Survey-equipment firms want to map from the air with large cameras of their own, and to sell the result as a complete system. They need a folding multirotor mapping drone that one person can carry to the site, unfold and balance by hand. Our customer supplies these firms with the flying machine, so cameras change from one machine to the next. It is flown outdoors in dry weather, from open ground.

A lost motor must not cost the camera. In flight, nothing may hang below the camera mount and spoil the view. Crews already own the battery packs: two 22.2 V, 8 Ah lithium packs, each 52 mm wide, 60 mm high, 155 to 165 mm long and 1.15 kg.

| Need | Target or limit |
|---|---|
| Volume | 100 a year |
| Works cost, without packs and camera | €6,000 |
| Payload | up to 9.07 kg; 3 kg and over balanced on site without ballast |
| Payload size | 250 × 250 × 250 mm, clear of the ground |
| Payload interface | flat face, four M3 on a 30 mm square; 22.2 V, 3 A |
| Mass ready to fly, with packs | 7.0 kg |
| Lift at 22.2 V, full payload | at least 1.4 times the weight |
| Hover | 5 min with full payload, 15 min with none |
| One motor stopped, full payload | controlled landing |
| Open size over turning propellers | 1,400 × 1,400 mm |
| Folded size, loose parts packed separately | 600 × 600 × 600 mm |
| Folding and pack change | by hand, no tools |
| Landing | 2 g at full weight, on both sides together |

**Design reasoning**

### The weight to be lifted

The payload is 9.07 kg. With the crew's packs at 2.3 kg, I expect about 8.3 kg ready to fly, so lift and landing gear are sized for 17.4 kg, or 171 N. A 2 g landing puts 171 N on each of two legs.

### Twelve rotors in six places

Six single propellers within 1,400 mm can be about 437 mm across, with 45 mm between tips. Scaled from a 381 mm propeller giving 27 N, each gives about 47 N, so lift is no problem. Losing one is: the opposite rotor must idle to keep balance, and the other four then need 43 N each. That leaves little for control. Twelve 381 mm propellers in one ring would measure about 2 m across.

I therefore stack them in six coaxial pairs. With 15% lost in the pairs, 12 × 27 × 0.85 = 275 N, or 1.6 times the weight. If one motor stops, its partner still gives 27 N. The opposite pair matches it, and the other four pairs carry 29 N each of their 46 N.

The motors are bought 400 rpm/V outrunners, driving directly. At 0.024 N m per ampere, full throttle takes 23 A and 0.55 N m, against a peak of 0.7. Hover torque falls with thrust to 0.55 × 16.8 / 27 = 0.34 N m, against 0.4 rated, at 11 A from the packs. Two 695 bearings carry each shaft.

### Folding around a narrow waist

Two plates, 36 mm apart, form a spine that forks at each end. The front arms swing 143° and the rear arms 144°, and the rear motors come to rest in the waist. The side booms are too long for that: folded along the spine, their motor mounts would reach 430 mm from the centre, and the package would be about 670 mm long. These booms pull out instead.

The four lower fork propellers have no room when folded. They spin off on self-tightening hubs, threaded right- or left-handed to match the motor.

Each boom is held by a bolt and a red thumb nut. The nut's 1.8 mm lip sits in a notch of the lower plate, so a slightly loose nut cannot let the arm swing. An aluminium post inside the boom takes the clamping force. Fork arms turn on sleeves clamped between the plates by M5 bolts. At full throttle the sleeves' seats carry an estimated 4.1 N m. With M4 bolts they would begin to open near 4.5; by thread area, M5 holds them to 4.5 × 14.2 / 8.78 = 7.3 N m. The higher clamping load is why these sleeves are 7075.

### Booms that house and cool the speed controllers

Two 8.7 mm speed controllers, two thermal pads squeezed to 0.85 mm and 3.9 mm of compressed sponge fill 23 mm. That sets the boom: 25 × 35 × 1 mm tube. The wall is the heat sink, in the rotor wash.

Strength is ample. The side boom is the longest: at its lock, 46 N × 366 mm on about 960 mm³, with the bolt holes taken out, gives 18 MPa, or about 54 at a hole's edge, against about 70 in fatigue for 6063-T6.

Carbon booms would save about 0.2 kg. The cost aim decides for stock 6063-T6 section, sawn and drilled, which needs no mould.

### Sliding the payload to balance

The packs must go behind the centre to face a heavy camera. Trimming with them would take almost four times the travel, since the payload weighs 9.07 kg against 2.3 kg. So the payload slides 106 mm on two 10 mm rails and is locked by knobs.

The bare aircraft balances about 40 mm aft: 8.3 × 40 = 330 kg mm. A 9.07 kg payload must then hang 37 mm ahead of centre, and a 3 kg one about 110 mm ahead. The slide reaches 136 mm.

Four rubber isolators carry the tray, with two headed posts to catch it if they tear. Posts of 74 mm lower the mounting face to 318.5 mm above ground, 2.5 mm below the gear's thumb screws, so a wide camera passes under the gear beam.

### Legs that leave the view

Fixed legs would stand in the picture, so they swing up by 75°. A servo directly on the leg fails on landing: 171 N at 83 mm is 14 N m, against the servo's 2 N m. I use a 20 mm crank and two 45 mm links. With the leg down, the crank lies 5° past straight against a stop post, and the landing force presses it there. Bronze bushes in the cheeks carry the crank shaft.

Raising a 0.16 kg leg takes less than 0.6 N m even if all its mass sat at the skid; the servo is rated at 1 N m.

Strut and skid are 7075 tube. At 2 g the strut sees 171 N × 73 mm on 223 mm³, or 56 MPa in bending. The skid sees more: 85 N × 171 mm on 88 mm³, or 165 MPa. The 20 mm gear beam sees 171 N × 158 mm on 425 mm³, or 64 MPa. The 7075 tubes yield at about 480 MPa, the beam at 170.

### Making a hundred a year

Nothing here earns a mould or a die.

- **Plates:** the frame plates, cheeks, carriage and payload plate are laser-cut 7075. Deck, trays and motor plates are routed phenolic laminate. All stay flat.
- **Blocks and links:** milled 6061, each an outline of even thickness where possible, so that most of the shape comes from one set-up. The knuckle needs more.
- **Posts, sleeves and nuts:** turned from bar. Bushes are phosphor bronze.
- **Root blocks, tip inserts, tees, clamps and kerbs:** sintered PA12, because wire ways and sockets cost nothing extra there.

### 280 amperes and the moving wires

Twelve motors at 23 A take 276 A, so the distribution board needs six layers of heavy copper. These aren't in the model yet, and their heating is to be worked out. Each pack plugs in through a 150 A connector at 140 A, if both share evenly; should either measure over 150 A for more than an instant, it needs a larger plug. Each fork arm takes 46 A through a 60 A plug; the side booms have keyed blind-mate plugs with floating contacts. Fork wires run through the root blocks to a clamp on the spine, with a slack loop at each fold. Two loops follow the payload slide.

### Assembly and service

The lower plate is built up first with webs, posts, payload slide, board and control units. The landing gear is hung beneath it. Finished fork arms are laid in and plugged in before the top plate closes the frame. Pivot bolts, locks, side booms, deck, propellers and pack tray follow. Speed controllers draw out of a boom on their insert once the motor plates are off and the leads are freed. Packs slide in from behind, over a 5 mm kerb, and are strapped down.

### Check against the brief

- **Volume:** met; stock material and no moulds suit 100 a year.
- **Cost:** not costed; a priced parts list is due before release, against €6,000. Stock tube, flat plates and tool-free printing serve it.
- **Payload:** 9.07 kg, centred under its plate, balances at 95 mm, with the slide's stop at 102 mm; 3 kg also balances. To be tested on the scales; if an off-centre camera needs more than the 7 mm left, the pack tray must move aft.
- **Payload size and interface:** met but for the supply's fuse; a 250 mm cube clears the ground by 68 mm, and the M3 square is there. The supply's 3 A fuse has no margin at 3 A and must become 4 A.
- **Mass:** missed, at about 8.3 kg against 7.0 kg. Aluminium in place of carbon is part of the price. Carbon booms would recover only 0.2 of the 1.3 kg, so I ask the buyer: is 8.3 kg acceptable, or is a lighter, dearer redesign wanted?
- **Lift:** 1.6 by estimate, to be tested. At 20.4 V it falls to about 1.4.
- **Hover:** 85% of 16 Ah at an estimated 135 A gives 6 min. Empty, about 48 A gives 17 min. To be tested.
- **Motor stopped:** the lift suffices on paper; to be tested.
- **View:** met; with the legs up, nothing hangs below the mounting face.
- **Open size:** met, 1,115 × 1,261 mm against 1,400 each way.
- **Folded size:** met, about 493 × 524 × 539 mm against 600 each way, with side booms and four propellers packed separately.
- **By hand:** met, for folding and for packs of every length in the brief. Lock nuts on the rear kerb would take tools, so thumb nuts hold it, on hexagon screws that cannot turn in their seats.
- **Packs:** met; the rear kerb adjusts for lengths of 152 to 168 mm, against 155 to 165.
- **Landing:** tubes have margin; the whole gear is to be tested.
- **Carrying and weather:** one person can carry 8.3 kg, and dry weather needs no seals; cooling in summer heat is to be tested.

Weak spots still open: the skid fittings stand 5.5 mm off the ground and may touch from about 2.5 g; if they do in landing tests, the skid caps must grow. With no payload the aircraft is tail-heavy, and the rear motors work harder, at about 16 N a pair of their 46 N. The main supply has no fuse, since a blown one would drop the aircraft, but a short could then start a fire: I ask the buyer whether that is allowed.

To the buyer: the model that follows is the 8.3 kg machine, with no lighter redesign in it. Your answers on the mass and the fuse hold up its release.

design.py (build123d, millimetres) builds the pieces and their assembly, and ends with product, the parts list, where each made piece names the folder of its shop programs. Its other words: bodies: what moves as one, the first standing still; joins: how the copies of a body hold; joints: a tree, each at 0 in the pose drawn; stops: copies that meet at the end of a range; loops: pins that close a linkage; cables: drawn only; order: each copy with the way it comes from, and how far; show: about six seconds of the product at work; carries: the load of its use; yearly: how many are made in a year; spec: the ratings, loads, sizes and flows of such a product; drives: what moves each axis; tools: tool points with their payload; balances: it walks, flies, swims or balances. Part 1 of 3:

FILE: design.py
"""Folding twelve-rotor mapping drone: six coaxial pairs on a forked spine, with retracting legs.

x runs along the side booms, y along the spine (nose at -y), z up from the floor.
"""
import math
from collections import defaultdict, namedtuple

from build123d import *


LAMINATE = "phenolic laminate"
STRONG = "aluminium 7075-T6"
EXTRUDED = "aluminium 6063-T6"
ALLOY = "aluminium 6061-T6"

# ---------------------------------------------------------------- holes and fasteners
M3_CLEAR, M4_CLEAR, M5_CLEAR = 3.4, 4.5, 5.5
TAP_DRILL = {3: 2.5, 4: 3.3}
PITCH = {3: 0.5, 4: 0.7, 5: 0.8, 6: 1}
THREAD_DEPTH, PILOT_DEPTH = 8, 11  # blind M3 holes
SINK_D = 6  # DIN 7991 M3 head, which leaves a land in a 2 mm plate
WASHER = (3.2, 7, 0.5)  # ISO 7089 M3: bore, across, thick
BUTTON_HEAD = {3: (5.7, 1.65, 2), 4: (7.6, 2.2, 2.5), 5: (9.5, 2.75, 3)}  # ISO 7380: across, high, key
CAP_HEAD = {4: (7, 4, 3)}  # ISO 4762: across, high, key
LOCK_NUT = {3: (5.5, 2.4, 4), 4: (7, 3.2, 5), 5: (8, 3.2, 5)}  # M3 and M4 to ISO 10511: across flats, hexagon, high
HEX_HEAD = (5.5, 2)  # M3 hexagon screw: across flats, high
KNURLED_NUT = (6, 12, 5, 7.5)  # M3: collar and knob across, collar and whole nut high
BOND = 0.1  # play of a bonded or pinched tube
PRINT_PLAY = 0.3  # of a printed piece in or round its mate
RUN = 0.05  # play of a sleeve in its reamed bore

# ---------------------------------------------------------------- frame
PLATE, THIN_PLATE, LOWER_T, TOP_T = 2.5, 2, 2, 1.5  # cheeks, carriage and payload plate are thin
FLOOR_Z, GAP = 450, 36  # top of the lower plate, and the room over it
TOP_Z = FLOOR_Z + GAP
LOWER_Z, ROOF_Z = FLOOR_Z - LOWER_T, TOP_Z + TOP_T
DECK_Z = ROOF_Z + GAP
STANDOFF_D, FORK_POST_D = 6, 8  # the posts beside the folding booms are stouter, and take M4
WEB_SPAN, WEB_T, WEB_BRACE, WEB_R = 35, 6, 5, 2.1  # two posts and a brace in one piece, which takes the shear between the plates
WINDOW_R = 3

# Right half of the plates from nose to tail: x, y, corner radius
NOSE_EDGE = [(40, -195, 200), (134, -228, 4), (152, -196, 2)]
TOP_WING = [(105, -159, 40), (81, -127, 15), (31, -127, 3), (31, -40, 4), (72, -36, 5), (72, 78, 120)]
LOWER_WING = [(113, -165, 8), (113, -127, 4), (31, -127, 3), (31, -40, 16), (86, -36, 5), (86, 118, 30)]  # its ear holds a folded front arm
TAIL_EDGE = [(101, 156, 120), (132, 202, 4), (108, 230, 5), (62, 194, 70)]
FORK_SLOT = [(28, -175, 4), (89, -175, 3), (76, -153, 4), (28, -153, 4)]
# Windows of the right half: x, y, width, length
TOP_WINDOWS = [(41, -141, 20, 14), (10, -180, 10, 9), (10, -143, 10, 12), (10, -115, 10, 18), (10, -82, 10, 34), (10, -40, 12, 16), (0, -8, 16, 28),
               (48, -28, 26, 7), (48, 27, 26, 7), (10, 46, 12, 50), (42, 47, 20, 22), (29, 70, 14, 16), (62, 66, 10, 20), (32, 89, 14, 12), (55, 88, 9, 11),
               (9.5, 102, 11, 48), (36, 117, 16, 16), (57, 117, 14, 14), (11, 143, 14, 20), (41, 142, 30, 22), (11, 163, 14, 10), (37, 163, 22, 9), (11, 177, 13, 10),
               (37, 178, 24, 12)]
LOWER_WINDOWS = [(0, -176, 26, 10), (48, -186, 32, 9), (44, -141, 28, 14), (97, -153, 14, 14), (0, -152, 36, 28), (0, -95, 26, 44), (0, -48, 36, 34),
                 (0, -3, 28, 44), (48, -28, 26, 7), (0, 43, 48, 28), (45, 36, 30, 20), (72, 59, 16, 9), (0, 88, 44, 46), (33, 81, 12, 30), (66, 82, 28, 14),
                 (38, 129, 26, 40), (69, 128, 24, 32), (0, 141, 30, 18), (0, 167, 38, 24), (37, 168, 24, 26), (85, 191, 16, 16)]  # the pack sockets hang through one
SERVO_LEAD, TRAY_LEAD = (44, 54), (68, -143)  # grommets in the lower plate, on both sides

DECK_POSTS = [(21, -55), (21, 105)]
DECK_W, DECK_T, DECK_MARGIN = 54, 1.5, 7
DECK_WINDOWS = [(10, 22, 10, 36), (10, 72, 10, 44)]

# ---------------------------------------------------------------- arms
BOOM_W, BOOM_H, BOOM_WALL, BOOM_R = 25, 35, 1, 2.5
GLIDE_W, GLIDE_T, GLIDE_END = 20, 0.4, 9  # film on both faces of a boom's root, to this far past its lock
BOOM_Z = FLOOR_Z + GLIDE_T + BOOM_H / 2  # a boom lies on the lower plate
TAIL = 12  # of a boom, behind its pivot
BOOM_SHORT = 20  # a boom ends this far before the motors' axis
# Of the right side: pivot, direction, pivot to motor and to lock, the lock's offset from the boom's middle, fold angle, motor to grommets
Arm = namedtuple("Arm", "name x y heading length lock key fold grommet")
FRONT = Arm("front", 100, -178, -57.5, 224, 40, 0, 143, 62)  # folded, the front pods span 288
SIDE = Arm("side", 42, 0, 0, 398, 32, 3.5, 0, 62)  # both side locks lie aft of the middle, so that neither boom enters the other's bay
REAR = Arm("rear", 64, 162, 54, 254, 64, 0, -144, 46)  # folded, its grommets lie in the waist, clear of both plates
SIDE_PULL = 350  # a side boom is clear of the folding arms
GUIDE_X, GUIDE_SPAN = 38.5, 18  # shorter webs are the walls of a side boom's bay
FOLD_STOP, FOLD_STOP_D, FOLD_STOP_H = 33, 8, 8  # buffer that a front boom folds against, from the pivot
PIVOT_D, PIVOT_CLEAR, PIVOT_BORE, SLEEVE_BORE = 9, 9.2, 5.2, 4.2  # the clamped sleeve is also a post of the frame
LOCK_BOLT, HEAD_CLEAR, SLOT_FLARE = 50, 7.4, 2  # the bolt's head stands on the boom, and runs free in the top plate's slot
LOCK_POST_FLATS, LOCK_POST_THREAD, LOCK_POST = 7, 10, BOOM_H - 2 * BOOM_WALL - BOND  # a pod's spacers are as long
LIP_D, LIP_H, LIP_EDGE, NOTCH_D = 8, 1.8, 0.4, 8.3
COLLAR_D, COLLAR_H, KNOB_D, KNOB_H, KNOB_EDGE, NUT_LENGTH = 12, 4, 16, 8, 1, 21
NUT_BORE, NUT_PLAIN, NUT_THREAD = 4.3, 5.5, 17.5  # depths from the lip's face
RING_BORE, RING_CORD, RING_GROOVE_D, RING_GROOVE_W, RING_Z = 3.5, 1.5, 6.4, 2, -1.7  # O-ring in a thumb nut, squeezed 20% on the bolt
BLOCK_W, BLOCK_H = BOOM_W - 2 * BOOM_WALL - PRINT_PLAY, BOOM_H - 2 * BOOM_WALL - PRINT_PLAY  # inserts
BLOCK_WEB, BLOCK_HUB, BLOCK_FLANGE, BLOCK_END, BLOCK_RIM = 9.5, 12.5, 1.6, 6, 4  # the web holds the lock post, the hub the pivot
GUARD, GUARD_WALL, NOSE_TAPER = 3.5, 1.8, 35  # a root block's collar, outside the tube
TIP_BOLT_ROWS, TIP_BOLT_Y = (-25, -34), 7  # from the motors' axis: two spacers in the outer row, one in the inner
TIP_RIM, TIP_HUB, TIP_STEM, TIP_TONGUE, TIP_LUG = 4.5, 9, (4, 5), 2, (2, 14, 3.5)
GROMMET_D, GROMMET_HOLE, GROMMET_BORE = 11, 8, 6
ESC_SIZE, ESC_X = (56, 8.7, 25), -80  # speed controller and its outer end
PAD_SIZE, PAD_SQUEEZED = (40, 1, 20), 0.85  # between a speed controller and the boom, which is its heat sink in the rotor wash
ESC_LANE = BOOM_W / 2 - BOOM_WALL - PAD_SQUEEZED - ESC_SIZE[1] / 2
SPONGE, SPONGE_GRIP = (44, 6, 14), 0.4  # between both speed controllers: squeezed by a third, it presses each on its wall whatever their sizes
PLUG_SIZE, PLUG_NOSE, PLUG_DEPTH, PLUG_KEY = (8, 14, 16), 14, 7, 4  # of a side boom
PLUG_SEAT, PLUG_WINDOW = 3, (11, 13.5)  # the wall that it stands on, and the way through it for its wires
PLUG_FLOAT, PLUG_GAP, CONTACT_D, CONTACT_PITCH = 0.6, 1.5, 3.5, 7  # the housings stay apart; floating pins slide 5.5 into sprung sleeves

POD_EDGE = [(32, 10, 20), (26, 26.5, 7), (-28, 26.5, 8), (-39.5, 12, 8)]
PILLAR_D, PILLAR_X, PILLAR_Y = 5, 21, 20
SHAFT_HOLE, VENT_D, VENT_R = 10, 7, 15
RIM_HOLE, RIM_HOLES = 4, [(-10, 21.5), (10, 21.5), (26, 6)]

# ---------------------------------------------------------------- motors and propellers
MOTOR_D, MOTOR_H, MOTOR_BASE = 42.5, 34, 6
MOTOR_PCD = 25  # four M3, the usual base of a 35 mm stator
SHAFT_D, BEARING_D, BEARING_W, BEARING_Z = 5, 13, 4, (2, 22)  # 695 ZZ
TUBE_D, STATOR_D, STATOR_Z, STATOR_H, SLOTS, POLES = 16, 35, 10, 14, 12, 14
PILOT_D, PILOT_H, PROP_SCREW_PITCH, PROP_HOLE = 4, 2.5, 12, 3.2  # T-mount, the usual seat of such propellers: a 4 mm pilot between two M3
HUB_D, HUB_H, BELL_BOSS = 22, 4.5, 6.5
CAP_D, CAP_H, CAP_EDGE = 20, 2, 0.6
# The four lower propellers that come off for the fold stay screwed to quick-release hubs. A hub's M6 thread tightens itself
# and is right-handed or left-handed with its propeller, so that it fits only a motor of the same sense
RELEASE_BASE, RELEASE_SEAT, STUD_D, STUD_H = (20, 3.5), (5.9, 1.8), 6, 5
RELEASE_HUB, RELEASE_THREAD = (18, 7), 5.5
EDGE_LAND = 0.6  # thickness of a blade's edges
# 15 x 5.5 inch blade: radius, chord ahead of and behind its axis, thickness, angle, camber in per cent of the chord.
# About 27 N at 7,000 rpm and 23 A; twelve, less 15% in coaxial pairs, lift 275 N: 1.6 times the 17.4 kg of aircraft, wires and full payload.
BLADE = [(8, 6, 6, 3.6, 0, 0), (16, 6.5, 6.5, 3.6, 4, 0), (25, 7, 8, 3.6, 15, 1), (38, 9, 21, 3.4, 23, 4), (53, 10, 34, 3.1, 21, 5), (66, 9, 31, 2.8, 17, 6),
         (85, 8, 23, 2.5, 14, 6), (115, 6.5, 15.5, 2.1, 11, 6), (150, 5, 9.5, 1.7, 9, 6), (180, 3.5, 5.5, 1.4, 7, 6), (190.5, 2, 3, 1.3, 7, 6)]
BLADE_SECTIONS = 28
# Each arm and side: sense of the upper rotor (1 anticlockwise), angles of the upper and lower blades
ROTORS = {("front", 1): (-1, 43, 59), ("side", 1): (1, 37, 28), ("rear", 1): (-1, 47, 134),
          ("rear", -1): (1, 11, 32), ("side", -1): (-1, 67, 23), ("front", -1): (1, 67, 163)}

# ---------------------------------------------------------------- landing gear
LEG_Y, LEG_X, LEG_LEAN, LEG_LENGTH = 8, 149, 13, 371
FOOT_D, FOOT_LENGTH, FOOT_END = 28, 31, 5
LEG_Z = FOOT_D / 2 + LEG_LENGTH * math.cos(math.radians(LEG_LEAN))
STRUT_D, SKID_D, SKID_LENGTH = 20, 13, 416
LEG_WALL, TUBE_WALL = 0.8, 1  # of struts and skids, and of beam and rails
TEE_D, TEE_H, TEE_SLEEVE_D, TEE_SLEEVE = 24.5, 36, 17, 52  # the sleeve stands 5.5 over the floor; the skid sags 2.1 under the full weight
TEE_ROOT, TEE_SEAT, TEE_BOLT, TEE_BOSS, TEE_FLATS = (16, 40), 10, 23, 8, 25  # the socket's root on the sleeve; heights from the skid's axis
BEAM, BEAM_R, BEAM_LENGTH, BEAM_Z = 20, 2.5, 276, 347
CLAMP_X, CLAMP_T, CLAMP_W, CLAMP_SCREW = (53, 128), 8, 44, 16.5
CLAMP_EAR, CLAMP_TOP, CLAMP_GAP, SADDLE_H, CHEEK_SCREW = 14, 26.5, 1, 13, 22  # heights from the beam's middle
HANGER_X, HANGER_T, HANGER_SCREWS, HANGER_PILOT, HANGER_CHEEK_Z, HANGER_HOLE = 74, 6, (30, 38), 9.5, (370, 390), 13
HANGER_EDGE = [(10, 365, 2), (10, 397, 4), (37, 413, 6), (37, 434, 3), (42, 437, 2), (42, LOWER_Z, 0), (26, LOWER_Z, 0), (26, 437, 2), (31, 434, 3),
               (31, 418, 4), (14, 408, 4)]
CHEEK_FOOT = [(68, 395, 3), (68, 375, 4), (47, 375, 3), (47, 364, 3), (140, 364, 6), (159, 366, 8), (159, 384, 6)]
FRONT_CHEEK_EDGE = CHEEK_FOOT + [(126, 391, 10), (113, 391, 3), (107, 403, 6), (91, 403, 6), (80, 395, 6)]
SERVO_CHEEK_EDGE = CHEEK_FOOT + [(139, 404, 4), (81, 404, 4), (80, 395, 0)]
CHEEK_WINDOW = (100, 375, 40, 12)
LEVER, LEVER_ANGLE, LEVER_T, EYE_R = 28, 56, 4, 4.5
CRANK, CRANK_HUB_R, LINK, LINK_ANGLE, LINK_T, LINK_BORE = 20, 7, 45, 6, 2.5, 5  # with the leg down
PAST_CENTRE, CRANK_TURN = 5, 127  # the leg's load folds crank and links this far past straight, onto the stop post; the servo's stroke
END_PLAY = 0.1  # beside crank and lever
BUSH_H, BUSH_BORE, BUSH_FLANGE_D, BUSH_FLANGE = LEVER_T / 2 + END_PLAY + LINK_T, 3.2, 8, 1
CRANK_BORE, CRANK_FLAT, CRANK_SEAT, CRANK_BUSH_D, CRANK_BUSH_H = 8, 3, 10, 11, (BEAM - LEVER_T) / 2 - END_PLAY
CRANK_RELIEF, FLANGE_T = 3, 2.5  # the cutter's run-out at both ends of the crank's flat; the flange of its shaft
KNUCKLE_R, KNUCKLE_W, KNUCKLE_BORE = 8, 19.6, 8
BARREL_D, BARREL_FLATS, BARREL_FROM, BARREL_TO, STRUT_SEAT, STRUT_BOLT = 24, 23, 16, 46, 19, 34  # along the leg from its pivot
KNUCKLE_HOLLOW = (14, 7)  # across, and deep beyond the strut's seat
SERVO_SIZE, SERVO_SHAFT, SERVO_NOSE, SERVO_HOLES, SERVO_LUG = (40, 20, 37), 10, 8, (48, 10), 2.5  # standard servo case
HORN_D, HORN_T, HORN_HUB, HORN_FACE, HORN_PCD = 20, 2.5, 9, 5, 14  # the usual round horn of a 25-tooth spline; its face stands so far from the case
SERVO_POST = 18

# ---------------------------------------------------------------- payload slide
RAIL_D, RAIL_X, RAIL_Z, RAIL_ENDS, RAIL_HANGER_T, RAIL_SCREW = 10, 30, 433, (-188, 24), 6, 18  # 10 mm rails at 60 mm centres
SLIDER_Y, SLIDER_T, SLIDER_W, SLIDER_BELOW, SLIDER_ABOVE, SLIDER_SCREW = (-177, -85), 8, 84, 10, 8, 21
PINCH_SCREW, PINCH_KNOB, CLAMP_KNOB = 20, (18, 8), (8, 13)  # thumb screws: length; knobs across and high
CARRIAGE_Z = RAIL_Z - SLIDER_BELOW - THIN_PLATE
CARRIAGE_EDGE = [(15, -141, 3), (15, -182, 3), (27, -182, 3), (54, -166, 5), (54, -154, 5), (31, -148, 6), (31, -116, 6), (54, -110, 5), (54, -98, 5),
                 (27, -80, 3), (15, -80, 3), (15, -129, 3)]  # waisted for the folded rear motors
ISOLATORS, ISOLATOR_D, ISOLATOR_H = [(47, -160), (47, -104)], 18, 24
CATCH_AT, CATCH_HOLE, CATCH_GAP, CATCH_HEAD_D, CATCH_HEAD = (22, -135), 9, 2.5, 13, 1.5  # the heads stand free until the isolators stretch so far
TRAY_Z = CARRIAGE_Z - ISOLATOR_H - PLATE
TRAY_W, TRAY_Y = 114, (-200, -94)
TRAY_WINDOWS = [(43, -181, 20, 22), (20, -185, 16, 14), (0, -184, 16, 16), (20, -166, 16, 14), (0, -164, 16, 16), (42, -132, 20, 30), (16, -105, 24, 10)]
# The payload hangs from a plate on four posts, low enough to pass under the gear beam and its thumb screws to the point of balance
PAYLOAD_Y, DROP_PITCH, DROP = -132, (48, 30), 74
PAYLOAD_PLATE, PAYLOAD_WINDOW, GIMBAL_PITCH = (58, 40), 20, 30  # four M3 on a square
PAYLOAD_Z = TRAY_Z - DROP - THIN_PLATE
OUTLET_Y, OUTLET_D, OUTLET_FLANGE, OUTLET_ENDS, OUTLET_NUT = -146, 12, (15, 1.5), (7, 8), (14, 2.5)  # GX12 socket for gimbal and camera
ANTENNA_AT, VIDEO_Y, VIDEO_SIZE = (-39, -196), -125, (36, 22, 9)

# ---------------------------------------------------------------- packs and electrics
PACK_SIZE, PACK_FRONT, PACK_ROOM = (52, 158, 60), 66, 14  # so far aft, the packs balance the full payload near the slide's rear stop
PACK_X, PACK_Z = PACK_SIZE[0] / 2, LOWER_Z - PACK_ROOM - PACK_SIZE[2]
PACK_TRAY_W, PACK_POSTS = 130, [(59.5, 68), (59.5, 182)]
PACK_WINDOWS = [(25, y, 40, 33) for y in (86, 125, 164, 203)]
PACK_STOP, PACK_STOP_SCREWS, PACK_STOP_SEAT = (72, 9, 5), 60, (HEX_HEAD[0] + PRINT_PLAY, HEX_HEAD[1])
PACK_PLAY, PACK_ADJUST = 2, 6  # room at each end of a pack; the rear kerb's slots each way, for packs 152 to 168 long
STRAP_Y, STRAP_W, STRAP_T, STRAP_SLOT = (100, 182), 20, 1.2, 3.5
WHIPS = [(-59.5, 120), (-59.5, 162)]  # the receiver's antennas hang under the pack tray, clear of all metal
BOARD_W, BOARD_Y, BOARD_T, SPACER_H = 50, (-40, 82), 2, 6
BOARD_Z = FLOOR_Z + SPACER_H
BOARD_HOLES, BOARD_HOLE_D = [(20, -19), (20, 62)], 3.2
# A socket's pins, plus first, lie at (along, across) from its own origin
SOCKET_SIZE, SOCKET_PINS, SOCKET_SIGNALS, SOCKET_PIN_HOLE = (14, 20, 20), [(-5, 5), (-5, -5)], [(-11, 1.5), (-11, -1.5)], 3.6
AS150_AT, AS150_SIZE, AS150_PLUG, AS150_PINS, AS150_PIN_HOLE = (16, 42), (24, 12, 20), 30, [(-6, 0), (6, 0)], 5.8
# XT60PW-F, one for each fork arm, as its maker's drawing has it; its origin is the face that the plug meets
XT60_X, XT60_INSET, XT60_SIZE, XT60_NOSE, XT60_PLUG = 12, 4, (9.5, 15.5, 8.2), 7.7, 16
XT60_PINS, XT60_PIN_HOLE, XT60_LEGS, XT60_LEG_SLOT = [(-7.65, 3.6), (-7.65, -3.6)], 2.7, [(-1.65, 6.75), (-1.65, -6.75)], (1.7, 0.6)
PIN_PLAY, PIN_LENGTH, PLUG_GRIP = 0.3, 3, 0.04
SERVO_PORT, SIGNAL_PORT, POWER_PORT, VIDEO_PORT, PAYLOAD_PORT = (17.5, 15.5), (0, 1.5), (8, -12), (-8, -12), (0, -12)
COMB_Y, COMB_LANES, COMB_SIZE, COMB_SLOT, COMB_DEPTHS = (-125, 118), (6, 17.5), (44, 4, GAP - PRINT_PLAY), 3.5, (9, 14, 21)
CONTROLLER_Y, CONTROLLER_SIZE = -95, (39, 54, 15)
OVERLAY_Y, OVERLAY_SIZE = -150, (52, 41, 11)
POWER_Y, POWER_SIZE = 141, (39.5, 27.5, 10)
IMU_Y, IMU_SIZE = -8, (30.5, 41, 26)
LIGHT_AT, LIGHT_SIZE = (20, 187), (30, 8, 30)
GPS_Y, GPS_D, GPS_H = -29, 46, 14

ON_FLOOR = (Align.CENTER, Align.CENTER, Align.MIN)
HANGING = (Align.CENTER, Align.CENTER, Align.MAX)


# ================================================================ places worked out from the sizes
def polar(x, y, radius, angle):
    return x + radius * math.cos(math.radians(angle)), y + radius * math.sin(math.radians(angle))


def both_sides(points):
    """Points of the right half, and their images in the left."""
    return [(side * x, *rest) for x, *rest in points for side in ((1, -1) if x else (1,))]


def whole(half):
    """A closed outline from its right half."""
    return half + [(-x, y, r) for x, y, r in reversed(half)]


def placed(x, y, turn, points):
    """Points (along, across) of a thing that stands at x, y and is turned."""
    return [polar(*polar(x, y, u, turn), v, turn + 90) for u, v in points]


def along(arm, distance, across=0, turned=0):
    """A point of a right arm in plan."""
    return placed(arm.x, arm.y, arm.heading + turned, [(distance, across)])[0]


def lock_at(arm, turned=0):
    return along(arm, arm.lock, arm.key, turned)


FOLD_STOPS = both_sides([along(FRONT, FOLD_STOP, (BOOM_W + FOLD_STOP_D) / 2, FRONT.fold)])
STANDOFFS = both_sides([(80, -136), (0, -189), (0, 186)])
FORK_POSTS = both_sides([(72, -199), (61, 189)])
WEBS = both_sides([(25.5, -97.5), (45, 82.5)])
GUIDES = both_sides([(GUIDE_X, way * ((BOOM_W + WEB_T) / 2 + BOND)) for way in (1, -1)])
FRAME_SCREWS = [*STANDOFFS, *((x + way * GUIDE_SPAN / 2, y) for x, y in GUIDES for way in (1, -1)),
                *((x, y + way * WEB_SPAN / 2) for x, y in WEBS for way in (1, -1))]
LEAD_HOLES = both_sides([SERVO_LEAD, TRAY_LEAD])
PIVOTS = both_sides([along(FRONT, 0), along(REAR, 0)])
RAIL_SCREWS = both_sides([(RAIL_SCREW, y) for y in RAIL_ENDS])
GEAR_SCREWS = both_sides([(HANGER_X, LEG_Y + way * y) for y in HANGER_SCREWS for way in (1, -1)])
LEVER_PIN = polar(LEG_X, LEG_Z, LEVER, LEVER_ANGLE)
CRANK_PIN = polar(*LEVER_PIN, -LINK, LINK_ANGLE)
CRANK_ANGLE = LINK_ANGLE - PAST_CENTRE
CRANK_AXIS = polar(*CRANK_PIN, -CRANK, CRANK_ANGLE)
CRANK_STOP = polar(*CRANK_PIN, EYE_R + STANDOFF_D / 2, CRANK_ANGLE - 90)
SERVO_MIDDLE = (CRANK_AXIS[0] + SERVO_SIZE[0] / 2 - SERVO_SHAFT, CRANK_AXIS[1])
SERVO_SCREWS = [(SERVO_MIDDLE[0] + a * SERVO_HOLES[0] / 2, SERVO_MIDDLE[1] + b * SERVO_HOLES[1] / 2) for a in (1, -1) for b in (1, -1)]
CHEEK_SCREWS = [*((x, BEAM_Z + CHEEK_SCREW) for x in CLAMP_X), *((HANGER_X, z) for z in HANGER_CHEEK_Z)]
CRANK_HOLE = (CRANK_AXIS[0] - LEG_X, CRANK_AXIS[1] - LEG_Z)  # in a cheek
MOTOR_SCREWS = [polar(0, 0, MOTOR_PCD / 2, 45 + 90 * k) for k in range(4)]
MOTOR_VENTS = [polar(0, 0, VENT_R, 90 * k) for k in (-1, 0, 1)]
PILLARS = [(a * PILLAR_X, b * PILLAR_Y) for a in (1, -1) for b in (1, -1)]
TIP_BOLTS = [(TIP_BOLT_ROWS[0], TIP_BOLT_Y), (TIP_BOLT_ROWS[0], -TIP_BOLT_Y), (TIP_BOLT_ROWS[1], 0)]
PROP_SCREWS = both_sides([(PROP_SCREW_PITCH / 2, 0)])
HORN_SCREWS = [polar(0, 0, HORN_PCD / 2, 90 * k) for k in range(4)]
DROP_POSTS = both_sides([(DROP_PITCH[0] / 2, PAYLOAD_Y + way * DROP_PITCH[1] / 2) for way in (1, -1)])
STRUT_LENGTH = LEG_LENGTH - STRUT_SEAT - TEE_SEAT
RAIL_LENGTH = RAIL_ENDS[1] - RAIL_ENDS[0] + RAIL_HANGER_T
SLIDE_RANGE = [end - slider + way * (RAIL_HANGER_T + SLIDER_T) / 2 for end, slider, way in zip(RAIL_ENDS, SLIDER_Y, (1, -1))]
CATCH_POST = ISOLATOR_H + THIN_PLATE + CATCH_GAP
PACK_POST, PACK_Y = LOWER_Z - PACK_Z, PACK_FRONT + PACK_SIZE[1] / 2
PACK_STOP_Y = [PACK_Y + way * ((PACK_SIZE[1] + PACK_STOP[1]) / 2 + PACK_PLAY) for way in (-1, 1)]
# The board's sockets: x, y, turn. Each is one and the same part, turned and never mirrored, and its pads are placed from these.
BOOM_SOCKETS = [(side * (SIDE.x - TAIL - GUARD - PLUG_GAP), 0, turn) for side, turn in ((1, 0), (-1, 180))]
PACK_SOCKETS = both_sides([(*AS150_AT, 90)])
ARM_SOCKETS = both_sides([(XT60_X, end - way * XT60_INSET, 90 * way) for end, way in zip(BOARD_Y, (-1, 1))])


# ================================================================ sketches
def rounded(corners):
    """A face through corners (x, y, radius)."""
    with BuildSketch(mode=Mode.PRIVATE) as face:
        with BuildLine():
            Polyline([corner[:2] for corner in corners], close=True)
        make_face()
        for x, y, radius in corners:
            if radius:
                fillet(face.vertices().sort_by_distance((x, y, 0))[0], radius)
    return face.sketch if face.face().normal_at().Z > 0 else Sketch([-face.face()])


def windows(half):
    """Round-cornered windows (x, y, width, length) on both sides."""
    with BuildSketch(mode=Mode.PRIVATE) as face:
        for x, y, width, length in both_sides(half):
            with Locations((x, y)):
                RectangleRounded(width, length, WINDOW_R)
    return face.sketch


def lock_slots(lower):
    """The open slots that the right lock bolts run in: their heads in the top plate; their shanks in the lower, with a seat for each thumb nut's lip."""
    arcs = [(FRONT, 0, 70), (REAR, 0, -50), (REAR, REAR.fold, 35), *([(FRONT, FRONT.fold, -30)] if lower else [])]
    (x, y), width = lock_at(SIDE), M4_CLEAR if lower else HEAD_CLEAR
    with BuildSketch(mode=Mode.PRIVATE) as face:
        for arm, start, sweep in arcs:
            SlotArc(Edge.make_three_point_arc(*(lock_at(arm, start + sweep * k / 2) for k in range(3))), width)
        SlotCenterPoint((x + 20, y), (x, y), width)
        if lower:
            with Locations(*(lock_at(arm, start) for arm, start, _ in arcs), (x, y)):
                Circle(NOTCH_D / 2)
            with Locations((x + 10, y)):
                Trapezoid(width + 2 * SLOT_FLARE, 6, 90 - math.degrees(math.atan(SLOT_FLARE / 6)), rotation=90)
    return face.sketch


def frame_outline(wing, cutouts, lower):
    with BuildSketch(mode=Mode.PRIVATE) as face:
        add(rounded(whole(NOSE_EDGE + wing + TAIL_EDGE)))
        add(windows(cutouts), mode=Mode.SUBTRACT)
        for cut in (rounded(FORK_SLOT), lock_slots(lower)):
            add(cut, mode=Mode.SUBTRACT)
            mirror(cut, about=Plane.YZ, mode=Mode.SUBTRACT)
    return face.sketch


def turned_section(points):
    """A half section (radius, z) to revolve about z."""
    with BuildSketch(Plane.XZ, mode=Mode.PRIVATE) as face:
        with BuildLine():
            Polyline(points, close=True)
        make_face()
    return face.sketch


def tapped_hole(d=3, thread=THREAD_DEPTH, pilot=PILOT_DEPTH):
    """The room of a blind tapped hole, down from z = 0, with its drill's point."""
    r = TAP_DRILL[d] / 2
    with BuildPart(mode=Mode.PRIVATE) as room:
        revolve(turned_section([(0, 0), (d / 2, 0), (d / 2, -thread), (r, -thread), (r, -pilot), (0, -pilot - 0.6 * r)]), Axis.Z)
    return room.part


def d_section():
    """The crank's bore, with its flat toward +x; the cutter runs out past both ends of the flat, so that a plain D-shaft fits."""
    flat = 2 * math.sqrt((CRANK_BORE / 2) ** 2 - CRANK_FLAT ** 2)
    with BuildSketch(mode=Mode.PRIVATE) as face:
        Circle(CRANK_BORE / 2)
        with Locations((CRANK_FLAT - CRANK_RELIEF / 2, 0)):
            Rectangle(CRANK_BORE, CRANK_BORE, align=(Align.MIN, Align.CENTER), mode=Mode.SUBTRACT)
            SlotCenterToCenter(flat, CRANK_RELIEF, rotation=90)
    return face.sketch


def facing(origin, normal):
    return Location(Plane(origin, z_dir=normal))


# ================================================================ plates
def make_top_plate():
    with BuildPart() as plate:
        extrude(frame_outline(TOP_WING, TOP_WINDOWS, lower=False), TOP_T, dir=(0, 0, 1))
        with Locations(*FRAME_SCREWS, *both_sides(DECK_POSTS)):
            Hole(M3_CLEAR / 2)
        with Locations(*PIVOTS):
            Hole(M5_CLEAR / 2)
        with Locations(*FORK_POSTS):
            Hole(M4_CLEAR / 2)
    return plate.part


def make_lower_plate():
    with BuildPart() as plate:
        extrude(frame_outline(LOWER_WING, LOWER_WINDOWS, lower=True), LOWER_T, dir=(0, 0, 1))
        with Locations(*FRAME_SCREWS, *FOLD_STOPS, *RAIL_SCREWS, *both_sides(BOARD_HOLES)):
            Hole(M3_CLEAR / 2)
        with Locations(*PIVOTS):
            Hole(M5_CLEAR / 2)
        with Locations(*FORK_POSTS):
            Hole(M4_CLEAR / 2)
        with Locations(*LEAD_HOLES):
            Hole(GROMMET_HOLE / 2)
        with Locations(*((x, y, LOWER_T) for x, y in GEAR_SCREWS + both_sides(PACK_POSTS))):  # flush: the rear booms swing over them
            CounterSinkHole(M3_CLEAR / 2, SINK_D / 2, counter_sink_angle=90)
    return plate.part


def make_deck():
    (_, front), (_, rear) = DECK_POSTS
    with BuildPart() as deck:
        with BuildSketch():
            with Locations((0, (front + rear) / 2)):
                RectangleRounded(DECK_W, rear - front + 2 * DECK_MARGIN, 6)
            add(windows(DECK_WINDOWS), mode=Mode.SUBTRACT)
        extrude(amount=DECK_T)
        with Locations(*both_sides(DECK_POSTS)):
            Hole(M3_CLEAR / 2)
    return deck.part


def make_motor_plate():
    with BuildPart() as plate:
        extrude(rounded(POD_EDGE + [(x, -y, r) for x, y, r in reversed(POD_EDGE)]), PLATE)
        Hole(SHAFT_HOLE / 2)
        with Locations(*MOTOR_VENTS):
            Hole(VENT_D / 2)
        with Locations(*((x, way * y) for x, y in RIM_HOLES for way in (1, -1))):
            Hole(RIM_HOLE / 2)
        with Locations(*MOTOR_SCREWS, *PILLARS, *TIP_BOLTS):
            Hole(M3_CLEAR / 2)
    return plate.part


def make_pack_tray():
    half, front, rear = PACK_TRAY_W / 2, PACK_STOP_Y[0] - PACK_STOP[1] / 2, PACK_STOP_Y[1] + PACK_STOP[1] / 2 + PACK_ADJUST
    with BuildPart() as tray:
        with BuildSketch():
            add(rounded(whole([(half, front, 6), (half, STRAP_Y[1] + STRAP_W / 2, 20), (PACK_STOP[0] / 2 + 6, rear, 4)])))
            add(windows(PACK_WINDOWS), mode=Mode.SUBTRACT)
            with Locations(*both_sides([(PACK_SIZE[0] + STRAP_SLOT / 2, y) for y in STRAP_Y])):
                SlotOverall(STRAP_W + 5, STRAP_SLOT, rotation=90, mode=Mode.SUBTRACT)
            with Locations(*both_sides([(PACK_STOP_SCREWS / 2, PACK_STOP_Y[1])])):
                SlotCenterToCenter(2 * PACK_ADJUST, M3_CLEAR, rotation=90, mode=Mode.SUBTRACT)
        extrude(amount=PLATE)
        with Locations(*both_sides([*PACK_POSTS, (PACK_STOP_SCREWS / 2, PACK_STOP_Y[0])]), *WHIPS):
            Hole(M3_CLEAR / 2)
    return tray.part


def make_carriage():
    with BuildPart() as carriage:
        extrude(rounded(whole(CARRIAGE_EDGE)), THIN_PLATE)
        with Locations(*both_sides(ISOLATORS + [(SLIDER_SCREW, y) for y in SLIDER_Y])):
            Hole(M3_CLEAR / 2)
        with Locations(*both_sides([CATCH_AT])):
            Hole(CATCH_HOLE / 2)
    return carriage.part


def make_payload_tray():
    front, rear = TRAY_Y
    with BuildPart() as tray:
        with BuildSketch():
            with Locations((0, (front + rear) / 2)):
                RectangleRounded(TRAY_W, rear - front, 2)
            add(windows(TRAY_WINDOWS), mode=Mode.SUBTRACT)
        extrude(amount=PLATE)
        with Locations(*both_sides([*ISOLATORS, CATCH_AT]), *DROP_POSTS, ANTENNA_AT):
            Hole(M3_CLEAR / 2)
        with Locations((0, OUTLET_Y)):
            Hole((OUTLET_D + PRINT_PLAY) / 2)
    return tray.part


def make_payload_plate():
    """The gimbal bolts flat to its underside, where no screw head stands proud.."""
    with BuildPart() as plate:
        with BuildSketch():
            RectangleRounded(*PAYLOAD_PLATE, 5)
            RectangleRounded(GIMBAL_PITCH + 10, PAYLOAD_WINDOW, WINDOW_R, mode=Mode.SUBTRACT)
        extrude(amount=-THIN_PLATE)
        with GridLocations(GIMBAL_PITCH, GIMBAL_PITCH, 2, 2):
            Hole(M3_CLEAR / 2)
        with GridLocations(*DROP_PITCH, 2, 2):
            CounterSinkHole(M3_CLEAR / 2, SINK_D / 2, counter_sink_angle=90)
    return plate.part


def cheek(edge, servo):
    """A side of a retract, drawn outward (x) and upward (y) from the leg's pivot."""
    with BuildPart() as side:
        with BuildSketch():
            with Locations((-LEG_X, -LEG_Z)):
                add(rounded(edge))
                with Locations(CHEEK_WINDOW[:2]):
                    RectangleRounded(*CHEEK_WINDOW[2:], WINDOW_R, mode=Mode.SUBTRACT)
        extrude(amount=THIN_PLATE / 2, both=True)
        Hole(M4_CLEAR / 2)
        with Locations(CRANK_HOLE):
            Hole(CRANK_SEAT / 2)
        with Locations(*((x - LEG_X, z - LEG_Z) for x, z in [*CHEEK_SCREWS, CRANK_STOP, *(SERVO_SCREWS if servo else [])])):
            Hole(M3_CLEAR / 2)
    return side.part


def make_front_cheek():
    return cheek(FRONT_CHEEK_EDGE, servo=False)


def make_servo_cheek():
    return cheek(SERVO_CHEEK_EDGE, servo=True)


def glide_strip(arm):
    """Runs from a boom's tail past its lock, so that no edge of it meets a plate's.."""
    with BuildPart() as strip:
        with BuildSketch():
            with Locations((-TAIL, 0)):
                RectangleRounded(TAIL + arm.lock + GLIDE_END, GLIDE_W, 2, align=(Align.MIN, Align.CENTER))
        extrude(amount=GLIDE_T / 2, both=True)
        if arm.fold:
            Hole(PIVOT_CLEAR / 2)
        with Locations((arm.lock, arm.key)):
            Hole(HEAD_CLEAR / 2)
    return strip.part


def make_front_glide_strip():
    return glide_strip(FRONT)


def make_side_glide_strip():
    return glide_strip(SIDE)


def make_rear_glide_strip():
    return glide_strip(REAR)


def make_pressure_pad():
    """Self-adhesive sponge, as cut.."""
    length, thick, height = SPONGE
    with BuildPart() as pad:
        with BuildSketch():
            RectangleRounded(length, height, WINDOW_R)
        extrude(amount=thick / 2, both=True)
    return pad.part


# ================================================================ tubes
def boom_holes(arm):
    """x, y and diameter of the holes through both walls of a boom."""
    return [*([(0, 0, PIVOT_CLEAR)] if arm.fold else []), (arm.lock, arm.key, M4_CLEAR), (arm.length - arm.grommet, 0, GROMMET_HOLE),
            *((arm.length + x, y, M3_CLEAR) for x, y in TIP_BOLTS)]


def boom(arm):
    with BuildPart() as tube:
        with BuildSketch(Plane.YZ.offset(-TAIL)):
            RectangleRounded(BOOM_W, BOOM_H, BOOM_R)
            RectangleRounded(BOOM_W - 2 * BOOM_WALL, BOOM_H - 2 * BOOM_WALL, BOOM_R - BOOM_WALL, mode=Mode.SUBTRACT)
        extrude(amount=TAIL + arm.length - BOOM_SHORT)
        for x, y, d in boom_holes(arm):
            with Locations((x, y)):
                Hole(d / 2)
    return tube.part


def make_front_boom():
    return boom(FRONT)


def make_side_boom():
    return boom(SIDE)


def make_rear_boom():
    return boom(REAR)


def make_gear_beam():
    with BuildPart() as tube:
        with BuildSketch(Plane.YZ):
            RectangleRounded(BEAM, BEAM, BEAM_R)
            RectangleRounded(BEAM - 2 * TUBE_WALL, BEAM - 2 * TUBE_WALL, BEAM_R - TUBE_WALL, mode=Mode.SUBTRACT)
        extrude(amount=BEAM_LENGTH / 2, both=True)
    return tube.part


def round_tube(d, wall, length, cross_holes=()):
    with BuildPart() as tube:
        Cylinder(d / 2, length)
        Hole(d / 2 - wall)
        for z, across in cross_holes:
            with Locations(facing((0, 0, z), (0, 1, 0))):
                Hole(across / 2)
    return tube.part


STRUT_HOLES = [(STRUT_LENGTH / 2 - STRUT_BOLT + STRUT_SEAT, M3_CLEAR), (TEE_BOLT - TEE_SEAT - STRUT_LENGTH / 2, M3_CLEAR)]  # z, diameter


def make_strut():
    return round_tube(STRUT_D, LEG_WALL, STRUT_LENGTH, STRUT_HOLES)


def make_skid():
    return round_tube(SKID_D, LEG_WALL, SKID_LENGTH)


def make_rail():
    return round_tube(RAIL_D, TUBE_WALL, RAIL_LENGTH)


# ================================================================ printed pieces
def root_block(arm):
    """Holds a boom's lock post and its pivot or plug; the wires pass beside its webs..

    A fork arm's collar keeps the wires off the tube's edge; a side boom's is the tapered nose that leads it into its bay.
    """
    length, inside = TAIL + arm.lock + BLOCK_END, BLOCK_H - 2 * BLOCK_FLANGE
    first = -TAIL if arm.fold else PLUG_SIZE[0] + PLUG_SEAT - GUARD - TAIL  # where the wire way opens
    with BuildPart() as block:
        with BuildSketch(Plane.YZ.offset(-TAIL)):
            RectangleRounded(BLOCK_W, BLOCK_H, BOOM_R - BOOM_WALL)
        extrude(amount=length)
        chamfer(block.faces().sort_by(Axis.X)[-1].edges(), 0.6)
        with BuildSketch():
            with Locations((first, 0)):
                Rectangle(length, BLOCK_W, align=(Align.MIN, Align.CENTER))
            with Locations((arm.lock, arm.key)):
                RectangleRounded(2 * BLOCK_END, BLOCK_WEB, 3, mode=Mode.SUBTRACT)
            if arm.fold:
                Circle(BLOCK_HUB / 2, mode=Mode.SUBTRACT)
        extrude(amount=inside / 2, both=True, mode=Mode.SUBTRACT)
        with BuildSketch():
            with Locations((arm.lock / 2, 0)):
                RectangleRounded(arm.lock - 2 * BLOCK_END - BLOCK_RIM, BLOCK_W - 2 * BLOCK_RIM, WINDOW_R)
        extrude(amount=BLOCK_H / 2, both=True, mode=Mode.SUBTRACT)
        if arm.fold:
            with BuildSketch(Plane.YZ.offset(-TAIL)):
                RectangleRounded(BOOM_W, BOOM_H, BOOM_R)
                RectangleRounded(BOOM_W - 2 * GUARD_WALL, inside, 2, mode=Mode.SUBTRACT)
            extrude(amount=-GUARD)
            fillet(block.faces().sort_by(Axis.X)[0].inner_wires()[0].edges(), 1)
            Hole(PIVOT_D / 2)
        else:
            with BuildSketch(Plane.YZ.offset(-TAIL)):
                RectangleRounded(BOOM_W, BOOM_H + 2 * (GLIDE_T - BOND), 3)
            extrude(amount=-GUARD, taper=NOSE_TAPER)
            with Locations((-TAIL - GUARD, 0)):
                Box(PLUG_SIZE[0], PLUG_SIZE[1] + PRINT_PLAY, PLUG_SIZE[2] + PRINT_PLAY, align=(Align.MIN, Align.CENTER, Align.CENTER), mode=Mode.SUBTRACT)
            with BuildSketch(Plane.YZ.offset(first)):
                RectangleRounded(*PLUG_WINDOW, 1.5)
            extrude(amount=-PLUG_SEAT, mode=Mode.SUBTRACT)
        with BuildSketch():
            with Locations((arm.lock, arm.key)):
                RegularPolygon((LOCK_POST_FLATS + PRINT_PLAY) / 2, 6, major_radius=False)
        extrude(amount=BLOCK_H / 2, both=True, mode=Mode.SUBTRACT)
    return block.part


def make_front_root_block():
    return root_block(FRONT)


def make_side_root_block():
    return root_block(SIDE)


def make_rear_root_block():
    return root_block(REAR)


def make_tip_insert():
    """Leads the pod's three spacers to their holes and carries no clamp load..

    Its tongue holds the sponge, and its lugs push both speed controllers in and draw them out, leaving them free to part.
    """
    (length, _, height), (outer, inner), (lug, reach, lug_h) = ESC_SIZE, TIP_BOLT_ROWS, TIP_LUG
    half, middle, tongue = BLOCK_W / 2, ESC_X - length / 2, height - 3
    edge = [(outer + TIP_RIM, half, 2), (outer - TIP_RIM, half, 4), (inner - TIP_RIM, TIP_HUB / 2, 2)]
    with BuildPart() as insert:
        extrude(rounded(edge + [(x, -y, r) for x, y, r in reversed(edge)]), BLOCK_H / 2, both=True)
        with BuildSketch(Plane.YZ):
            RectangleRounded(BLOCK_W, BLOCK_H, BOOM_R - BOOM_WALL)
            Rectangle(BLOCK_W, BLOCK_H - 2 * BLOCK_FLANGE, mode=Mode.SUBTRACT)
        extrude(amount=ESC_X, mode=Mode.INTERSECT)
        with Locations((inner, 0)):
            Cylinder(TIP_HUB / 2, BLOCK_H - BLOCK_FLANGE)
            Box(inner - ESC_X - PRINT_PLAY, *TIP_STEM, align=(Align.MAX, Align.CENTER, Align.CENTER))
        with BuildSketch(Plane.XZ):
            with Locations((middle, 0)):
                Rectangle(length + 2 * (PRINT_PLAY + lug), tongue)
                RectangleRounded(SPONGE[0] - SPONGE_GRIP, SPONGE[2] - SPONGE_GRIP, WINDOW_R, mode=Mode.SUBTRACT)
        extrude(amount=TIP_TONGUE / 2, both=True)
        for way, z in ((1, 0), (-1, (lug_h - tongue) / 2)):  # clear of the wires at each end
            with Locations((middle + way * (length / 2 + PRINT_PLAY + lug / 2), 0, z)):
                Box(lug, reach, lug_h)
        with Locations(*TIP_BOLTS):
            Hole((STANDOFF_D + PRINT_PLAY) / 2)
    return insert.part


def make_cable_clamp():
    """The fork arms' wires lie in its slots and are tied to it; a loop between it and each boom pays out in the fold. The ties are left out"""
    width, thick, height = COMB_SIZE
    with BuildPart() as comb:
        Box(*COMB_SIZE, align=ON_FLOOR)
        with BuildSketch(Plane.XZ):
            for x, depth in zip((0, *COMB_LANES), COMB_DEPTHS):  # no deeper than its wires need, so that the thin teeth are short
                with Locations(*both_sides([(x, height)])):
                    SlotOverall(2 * depth, COMB_SLOT, rotation=90)
            with Locations((0, (height - max(COMB_DEPTHS)) / 2)):
                RectangleRounded(width - 10, height - max(COMB_DEPTHS) - 7, WINDOW_R)
        extrude(amount=thick, both=True, mode=Mode.SUBTRACT)
    return comb.part


def make_pack_stop():
    """A kerb across each end of the pack tray, with its screws sunk in hexagon seats, where they cannot turn."""
    with BuildPart() as kerb:
        Box(*PACK_STOP, align=ON_FLOOR)
        fillet(kerb.faces().sort_by(Axis.Z)[-1].edges(), 1)
        with Locations(*both_sides([(PACK_STOP_SCREWS / 2, 0)])):
            Hole(M3_CLEAR / 2)
        with BuildSketch(Plane.XY.offset(PACK_STOP[2])):
            with Locations(*both_sides([(PACK_STOP_SCREWS / 2, 0)])):
                RegularPolygon(PACK_STOP_SEAT[0] / 2, 6, major_radius=False)
        extrude(amount=-PACK_STOP_SEAT[1], mode=Mode.SUBTRACT)
    return kerb.part


def make_tee():
    """The strut (along z) stands on the floor of its socket, bonded and bolted; the skid (along y) is bonded in the sleeve."""
    with BuildPart() as tee:
        with BuildSketch(Plane.XY.offset(1)):
            Ellipse(TEE_ROOT[0] / 2, TEE_ROOT[1] / 2)
        with BuildSketch(Plane.XY.offset(TEE_SEAT)):
            Circle(TEE_D / 2)
        loft()
        extrude(tee.faces().sort_by(Axis.Z)[-1], TEE_H - TEE_SEAT)
        Cylinder(TEE_SLEEVE_D / 2, TEE_SLEEVE, rotation=(90, 0, 0))
        with Locations(facing((0, 0, TEE_BOLT), (0, 1, 0))):
            Cylinder(TEE_BOSS / 2, TEE_FLATS)
            Hole(M3_CLEAR / 2)
        with Locations((0, 0, TEE_H)):
            CounterSinkHole((STRUT_D + PRINT_PLAY) / 2, STRUT_D / 2 + 0.8, TEE_H - TEE_SEAT, 90)
        with Locations(*(facing((0, way * TEE_SLEEVE / 2, 0), (0, way, 0)) for way in (1, -1))):
            CounterSinkHole((SKID_D + PRINT_PLAY) / 2, SKID_D / 2 + 0.6, TEE_SLEEVE, 90)
    return tee.part


# ================================================================ turned pieces
POST_EDGE = 0.3


def post(d, length, thread=3):
    """A round post, tapped at both ends."""
    with BuildPart() as rod:
        Cylinder(d / 2, length, align=ON_FLOOR)
        chamfer(rod.edges().filter_by(GeomType.CIRCLE), POST_EDGE)
        with Locations((0, 0, length), facing((0, 0, 0), (0, 0, -1))):
            add(tapped_hole(thread), mode=Mode.SUBTRACT)
    return rod.part


def make_standoff():
    return post(STANDOFF_D, GAP)


def make_fork_post():
    return post(FORK_POST_D, GAP, thread=4)


def make_tip_spacer():
    """Stands between a boom's walls, so that the pod's screws clamp metal.."""
    return post(STANDOFF_D, LOCK_POST)


def make_drop_post():
    return post(STANDOFF_D, DROP)


def make_servo_post():
    return post(STANDOFF_D, SERVO_POST)


def make_pillar():
    return post(PILLAR_D, BOOM_H)


def make_pack_post():
    return post(STANDOFF_D, PACK_POST)


def make_stop_post():
    return post(STANDOFF_D, BEAM)


def make_catch_post():
    """Stands on the payload tray."""
    stem, head = STANDOFF_D / 2, CATCH_HEAD_D / 2
    with BuildPart() as rod:
        revolve(turned_section([(0, 0), (stem - POST_EDGE, 0), (stem, POST_EDGE), (stem, CATCH_POST), (head, CATCH_POST), (head, CATCH_POST + CATCH_HEAD),
                                (0, CATCH_POST + CATCH_HEAD)]), Axis.Z)
        with Locations(facing((0, 0, 0), (0, 0, -1))):
            add(tapped_hole(), mode=Mode.SUBTRACT)
    return rod.part

def make_lock_post():
    """Stands between a boom's walls, so that the lock clamps metal."""
    with BuildPart() as rod:
        with BuildSketch():
            RegularPolygon(LOCK_POST_FLATS / 2, 6, major_radius=False)
        extrude(amount=LOCK_POST)
        with Locations((0, 0, LOCK_POST)):
            CounterBoreHole(2, NUT_BORE / 2, LOCK_POST - LOCK_POST_THREAD)
    return rod.part


def sleeve(d, bore, length):
    with BuildPart() as tube:
        Cylinder(d / 2, length, align=ON_FLOOR)
        chamfer(tube.edges().filter_by(GeomType.CIRCLE), POST_EDGE)
        Hole(bore / 2)
    return tube.part


def make_pivot_sleeve():
    return sleeve(PIVOT_D - RUN, PIVOT_BORE, GAP)


def make_leg_sleeve():
    return sleeve(KNUCKLE_BORE - RUN, SLEEVE_BORE, BEAM)


def make_board_spacer():
    return sleeve(STANDOFF_D, M3_CLEAR, SPACER_H)


def make_fold_stop():
    return sleeve(FOLD_STOP_D, M3_CLEAR, FOLD_STOP_H)


CRANK_PLANE = SERVO_POST + THIN_PLATE + BEAM / 2  # from the servo's lugs
FLANGE_AT = SERVO_NOSE + HORN_FACE
CRANK_SHAFT, CRANK_SHOULDER = CRANK_PLANE + BEAM / 2 + THIN_PLATE - FLANGE_AT, CRANK_PLANE - LEVER_T / 2 - END_PLAY - FLANGE_AT


def make_crank_shaft():
    """Its flange is screwed to the servo's horn at z = 0."""
    journal = (CRANK_BORE - RUN) / 2
    with BuildPart() as shaft:
        revolve(turned_section([(0, 0), (HORN_D / 2, 0), (HORN_D / 2, FLANGE_T), (journal, FLANGE_T), (journal, CRANK_SHAFT - POST_EDGE),
                                (journal - POST_EDGE, CRANK_SHAFT), (0, CRANK_SHAFT)]), Axis.Z)
        with Locations((CRANK_FLAT - RUN / 2, 0, CRANK_SHOULDER)):
            Box(CRANK_BORE, CRANK_BORE, CRANK_SHAFT, align=(Align.MIN, Align.CENTER, Align.MIN), mode=Mode.SUBTRACT)
        with Locations(*HORN_SCREWS):
            Hole(BUSH_BORE / 2)
    return shaft.part


def make_crank_bush():
    """One in each cheek carries the crank's shaft, so that the leg's load does not reach the servo.."""
    with BuildPart() as bush:
        Cylinder((CRANK_SEAT - RUN) / 2, THIN_PLATE, align=HANGING)
        Cylinder(CRANK_BUSH_D / 2, CRANK_BUSH_H, align=ON_FLOOR)
        Hole(CRANK_BORE / 2)
    return bush.part


def make_link_bush():
    with BuildPart() as bush:
        Cylinder((LINK_BORE - RUN) / 2, BUSH_H, align=ON_FLOOR)
        with Locations((0, 0, BUSH_H)):
            Cylinder(BUSH_FLANGE_D / 2, BUSH_FLANGE, align=ON_FLOOR)
        Hole(BUSH_BORE / 2)
    return bush.part


def make_thumb_nut():
    """Its collar bears on the lower plate at z = 0; the lip above sits in the plate's notch. An O-ring in its bore keeps it from shaking loose."""
    stem, knob, edge = LIP_D / 2, KNOB_D / 2, KNOB_EDGE
    with BuildPart() as nut:
        revolve(turned_section([(0, LIP_H), (stem - LIP_EDGE, LIP_H), (stem, LIP_H - LIP_EDGE), (stem, 0), (COLLAR_D / 2, 0), (COLLAR_D / 2, -COLLAR_H),
                                (stem, -COLLAR_H), (stem, KNOB_H - NUT_LENGTH), (knob, KNOB_H - NUT_LENGTH), (knob, edge - NUT_LENGTH),
                                (knob - edge, -NUT_LENGTH), (0, -NUT_LENGTH)]), Axis.Z)
        with Locations((0, 0, LIP_H)):
            CounterBoreHole(TAP_DRILL[4] / 2, 2, NUT_THREAD)
            Cylinder(NUT_BORE / 2, NUT_PLAIN, align=HANGING, mode=Mode.SUBTRACT)
        with Locations((0, 0, RING_Z)):
            Cylinder(RING_GROOVE_D / 2, RING_GROOVE_W, mode=Mode.SUBTRACT)
    return nut.part


# ================================================================ milled pieces: an outline in x and y, with even thickness about z = 0
def braced_web(span):
    """Two posts and a brace from the foot of one to the head of the other, tapped for both plates."""
    inner, half = (span - WEB_T) / 2, GAP / 2
    notch = [(inner + WEB_T, half, 0), (inner, half, 0), (-inner, WEB_BRACE - half, WEB_R), (-inner, half, 0), (-inner - WEB_T, half, 0)]
    with BuildPart() as web:
        extrude(rounded(notch + [(-x, -y, r) for x, y, r in notch]), WEB_T / 2, both=True)
        with Locations(*(facing((a * span / 2, b * half, 0), (0, b, 0)) for a in (1, -1) for b in (1, -1))):
            add(tapped_hole(), mode=Mode.SUBTRACT)
    return web.part


def make_boom_guide():
    """A wall of a side boom's bay."""
    return braced_web(GUIDE_SPAN)


def make_frame_web():
    """Stands between the plates along the spine, so that no lone post has to carry their shear by bending.."""
    return braced_web(WEB_SPAN)


def make_beam_block():
    """Sits on the gear beam (origin on the beam's axis) and carries the cheeks."""
    half, ear = BEAM / 2, CLAMP_W / 2
    with BuildPart() as block:
        extrude(rounded(whole([(half + BOND / 2, half, 2), (half + BOND / 2, CLAMP_GAP, 0), (ear, CLAMP_GAP, 1), (ear, CLAMP_EAR, 3), (half, CLAMP_EAR, 2),
                               (half, CLAMP_TOP, 1)])), CLAMP_T / 2, both=True)
        with Locations(*(facing((way * CLAMP_SCREW, 0, 0), (0, 1, 0)) for way in (1, -1))):
            Hole(2)
        with Locations(facing((0, CHEEK_SCREW, 0), (1, 0, 0))):
            Hole(1.5)
    return block.part


def make_beam_saddle():
    half, ear = BEAM / 2, CLAMP_W / 2
    with BuildPart() as saddle:
        extrude(rounded(whole([(half + BOND / 2, -half, 2), (half + BOND / 2, 0, 0), (ear, 0, 1), (ear, -SADDLE_H, 1)])), CLAMP_T / 2, both=True)
        with Locations(*(facing((way * CLAMP_SCREW, 0, 0), (0, 1, 0)) for way in (1, -1))):
            Hole(M4_CLEAR / 2)
    return saddle.part


def make_gear_hanger():
    """Hangs a retract from the lower plate."""
    with BuildPart() as hanger:
        extrude(rounded(whole([(x, z - LOWER_Z, r) for x, z, r in HANGER_EDGE])), HANGER_T / 2, both=True)
        with Locations((0, sum(HANGER_CHEEK_Z) / 2 - LOWER_Z)):
            Hole(HANGER_HOLE / 2)
        with Locations(*(facing((way * x, 0, 0), (0, 1, 0)) for x in HANGER_SCREWS for way in (1, -1))):
            add(tapped_hole(pilot=HANGER_PILOT), mode=Mode.SUBTRACT)
        with Locations(*(facing((0, z - LOWER_Z, 0), (1, 0, 0)) for z in HANGER_CHEEK_Z)):
            Hole(1.5)
    return hanger.part


def make_rail_hanger():
    top, ring = LOWER_Z - RAIL_Z, RAIL_D / 2 + 3
    with BuildPart() as hanger:
        extrude(rounded(whole([(RAIL_X - ring - 4, -2, 5), (RAIL_X - ring + 2, -ring, 5), (RAIL_X + ring, -ring, 7), (RAIL_X + ring, ring, 7), (RAIL_SCREW + 4, ring, 4),
                               (RAIL_SCREW + 4, top, 0), (RAIL_SCREW - 4, top, 0), (RAIL_SCREW - 4, 2, 4)])), RAIL_HANGER_T / 2, both=True)
        with Locations(*both_sides([(RAIL_X, 0)])):
            Hole((RAIL_D + BOND) / 2)
        with Locations(*(facing((way * RAIL_SCREW, top, 0), (0, 1, 0)) for way in (1, -1))):
            add(tapped_hole(), mode=Mode.SUBTRACT)
    return hanger.part


def make_slider():
    """Runs on both rails."""
    with BuildPart() as slider:
        extrude(rounded(whole([(RAIL_X + 2, -SLIDER_BELOW, 3), (SLIDER_W / 2, -4.5, 1), (SLIDER_W / 2, 4.5, 1), (RAIL_X + 3, SLIDER_ABOVE, 6), (RAIL_X - 11, SLIDER_ABOVE, 6),
                               (RAIL_X - 14, 4 - SLIDER_BELOW, 4)])), SLIDER_T / 2, both=True)
        with Locations(*both_sides([(RAIL_X, 0)])):
            Hole((RAIL_D + BOND) / 2)
        with Locations(*(facing((way * SLIDER_W / 2, 0, 0), (way, 0, 0)) for way in (1, -1))):
            Cylinder(2, SLIDER_W / 2 - RAIL_X, align=HANGING, mode=Mode.SUBTRACT)
        with Locations(*(facing((way * SLIDER_SCREW, -SLIDER_BELOW, 0), (0, -1, 0)) for way in (1, -1))):
            add(tapped_hole(), mode=Mode.SUBTRACT)
    return slider.part


def make_link():
    """One lies on each side of crank and lever."""
    with BuildPart() as link:
        with BuildSketch():
            SlotCenterToCenter(LINK, 2 * EYE_R)
        extrude(amount=LINK_T / 2, both=True)
        with Locations(*both_sides([(LINK / 2, 0)])):
            Hole(LINK_BORE / 2)
    return link.part


def make_crank():
    with BuildPart() as crank:
        with BuildSketch() as outline:
            SlotCenterPoint((CRANK / 2, 0), (CRANK, 0), 2 * EYE_R)
            Circle(CRANK_HUB_R)
            fillet(outline.vertices().filter_by_position(Axis.X, 1, CRANK_HUB_R), 5)
            add(d_section(), mode=Mode.SUBTRACT)
        extrude(amount=LEVER_T / 2, both=True)
        with Locations((CRANK, 0)):
            Hole(LINK_BORE / 2)
    return crank.part


KNUCKLE_PIN = polar(0, 0, LEVER, LEVER_ANGLE - LEG_LEAN)


def knuckle_head(lever):
    """The hub, widening down to the barrel, with or without its lever."""
    half, lean = BARREL_D / 2, math.degrees(math.acos(KNUCKLE_R / math.hypot(BARREL_D / 2, BARREL_FROM)) - math.atan2(BARREL_FROM, BARREL_D / 2))
    flank, heading = polar(0, 0, KNUCKLE_R, lean), LEVER_ANGLE - LEG_LEAN
    taper = math.degrees(math.acos((KNUCKLE_R - EYE_R) / LEVER))
    with BuildSketch(mode=Mode.PRIVATE) as head:
        Circle(KNUCKLE_R)
        add(rounded(whole([(half, -BARREL_FROM, 0), (*flank, 0)])))
        if lever:
            add(rounded([(*polar(*centre, radius, heading + way * taper), 0)
                         for centre, radius, way in (((0, 0), KNUCKLE_R, -1), (KNUCKLE_PIN, EYE_R, -1), (KNUCKLE_PIN, EYE_R, 1), ((0, 0), KNUCKLE_R, 1))]))
            with Locations(KNUCKLE_PIN):
                Circle(EYE_R)
            fillet(head.vertices().sort_by_distance((KNUCKLE_R, -3, 0))[0], 6)
    return head.sketch
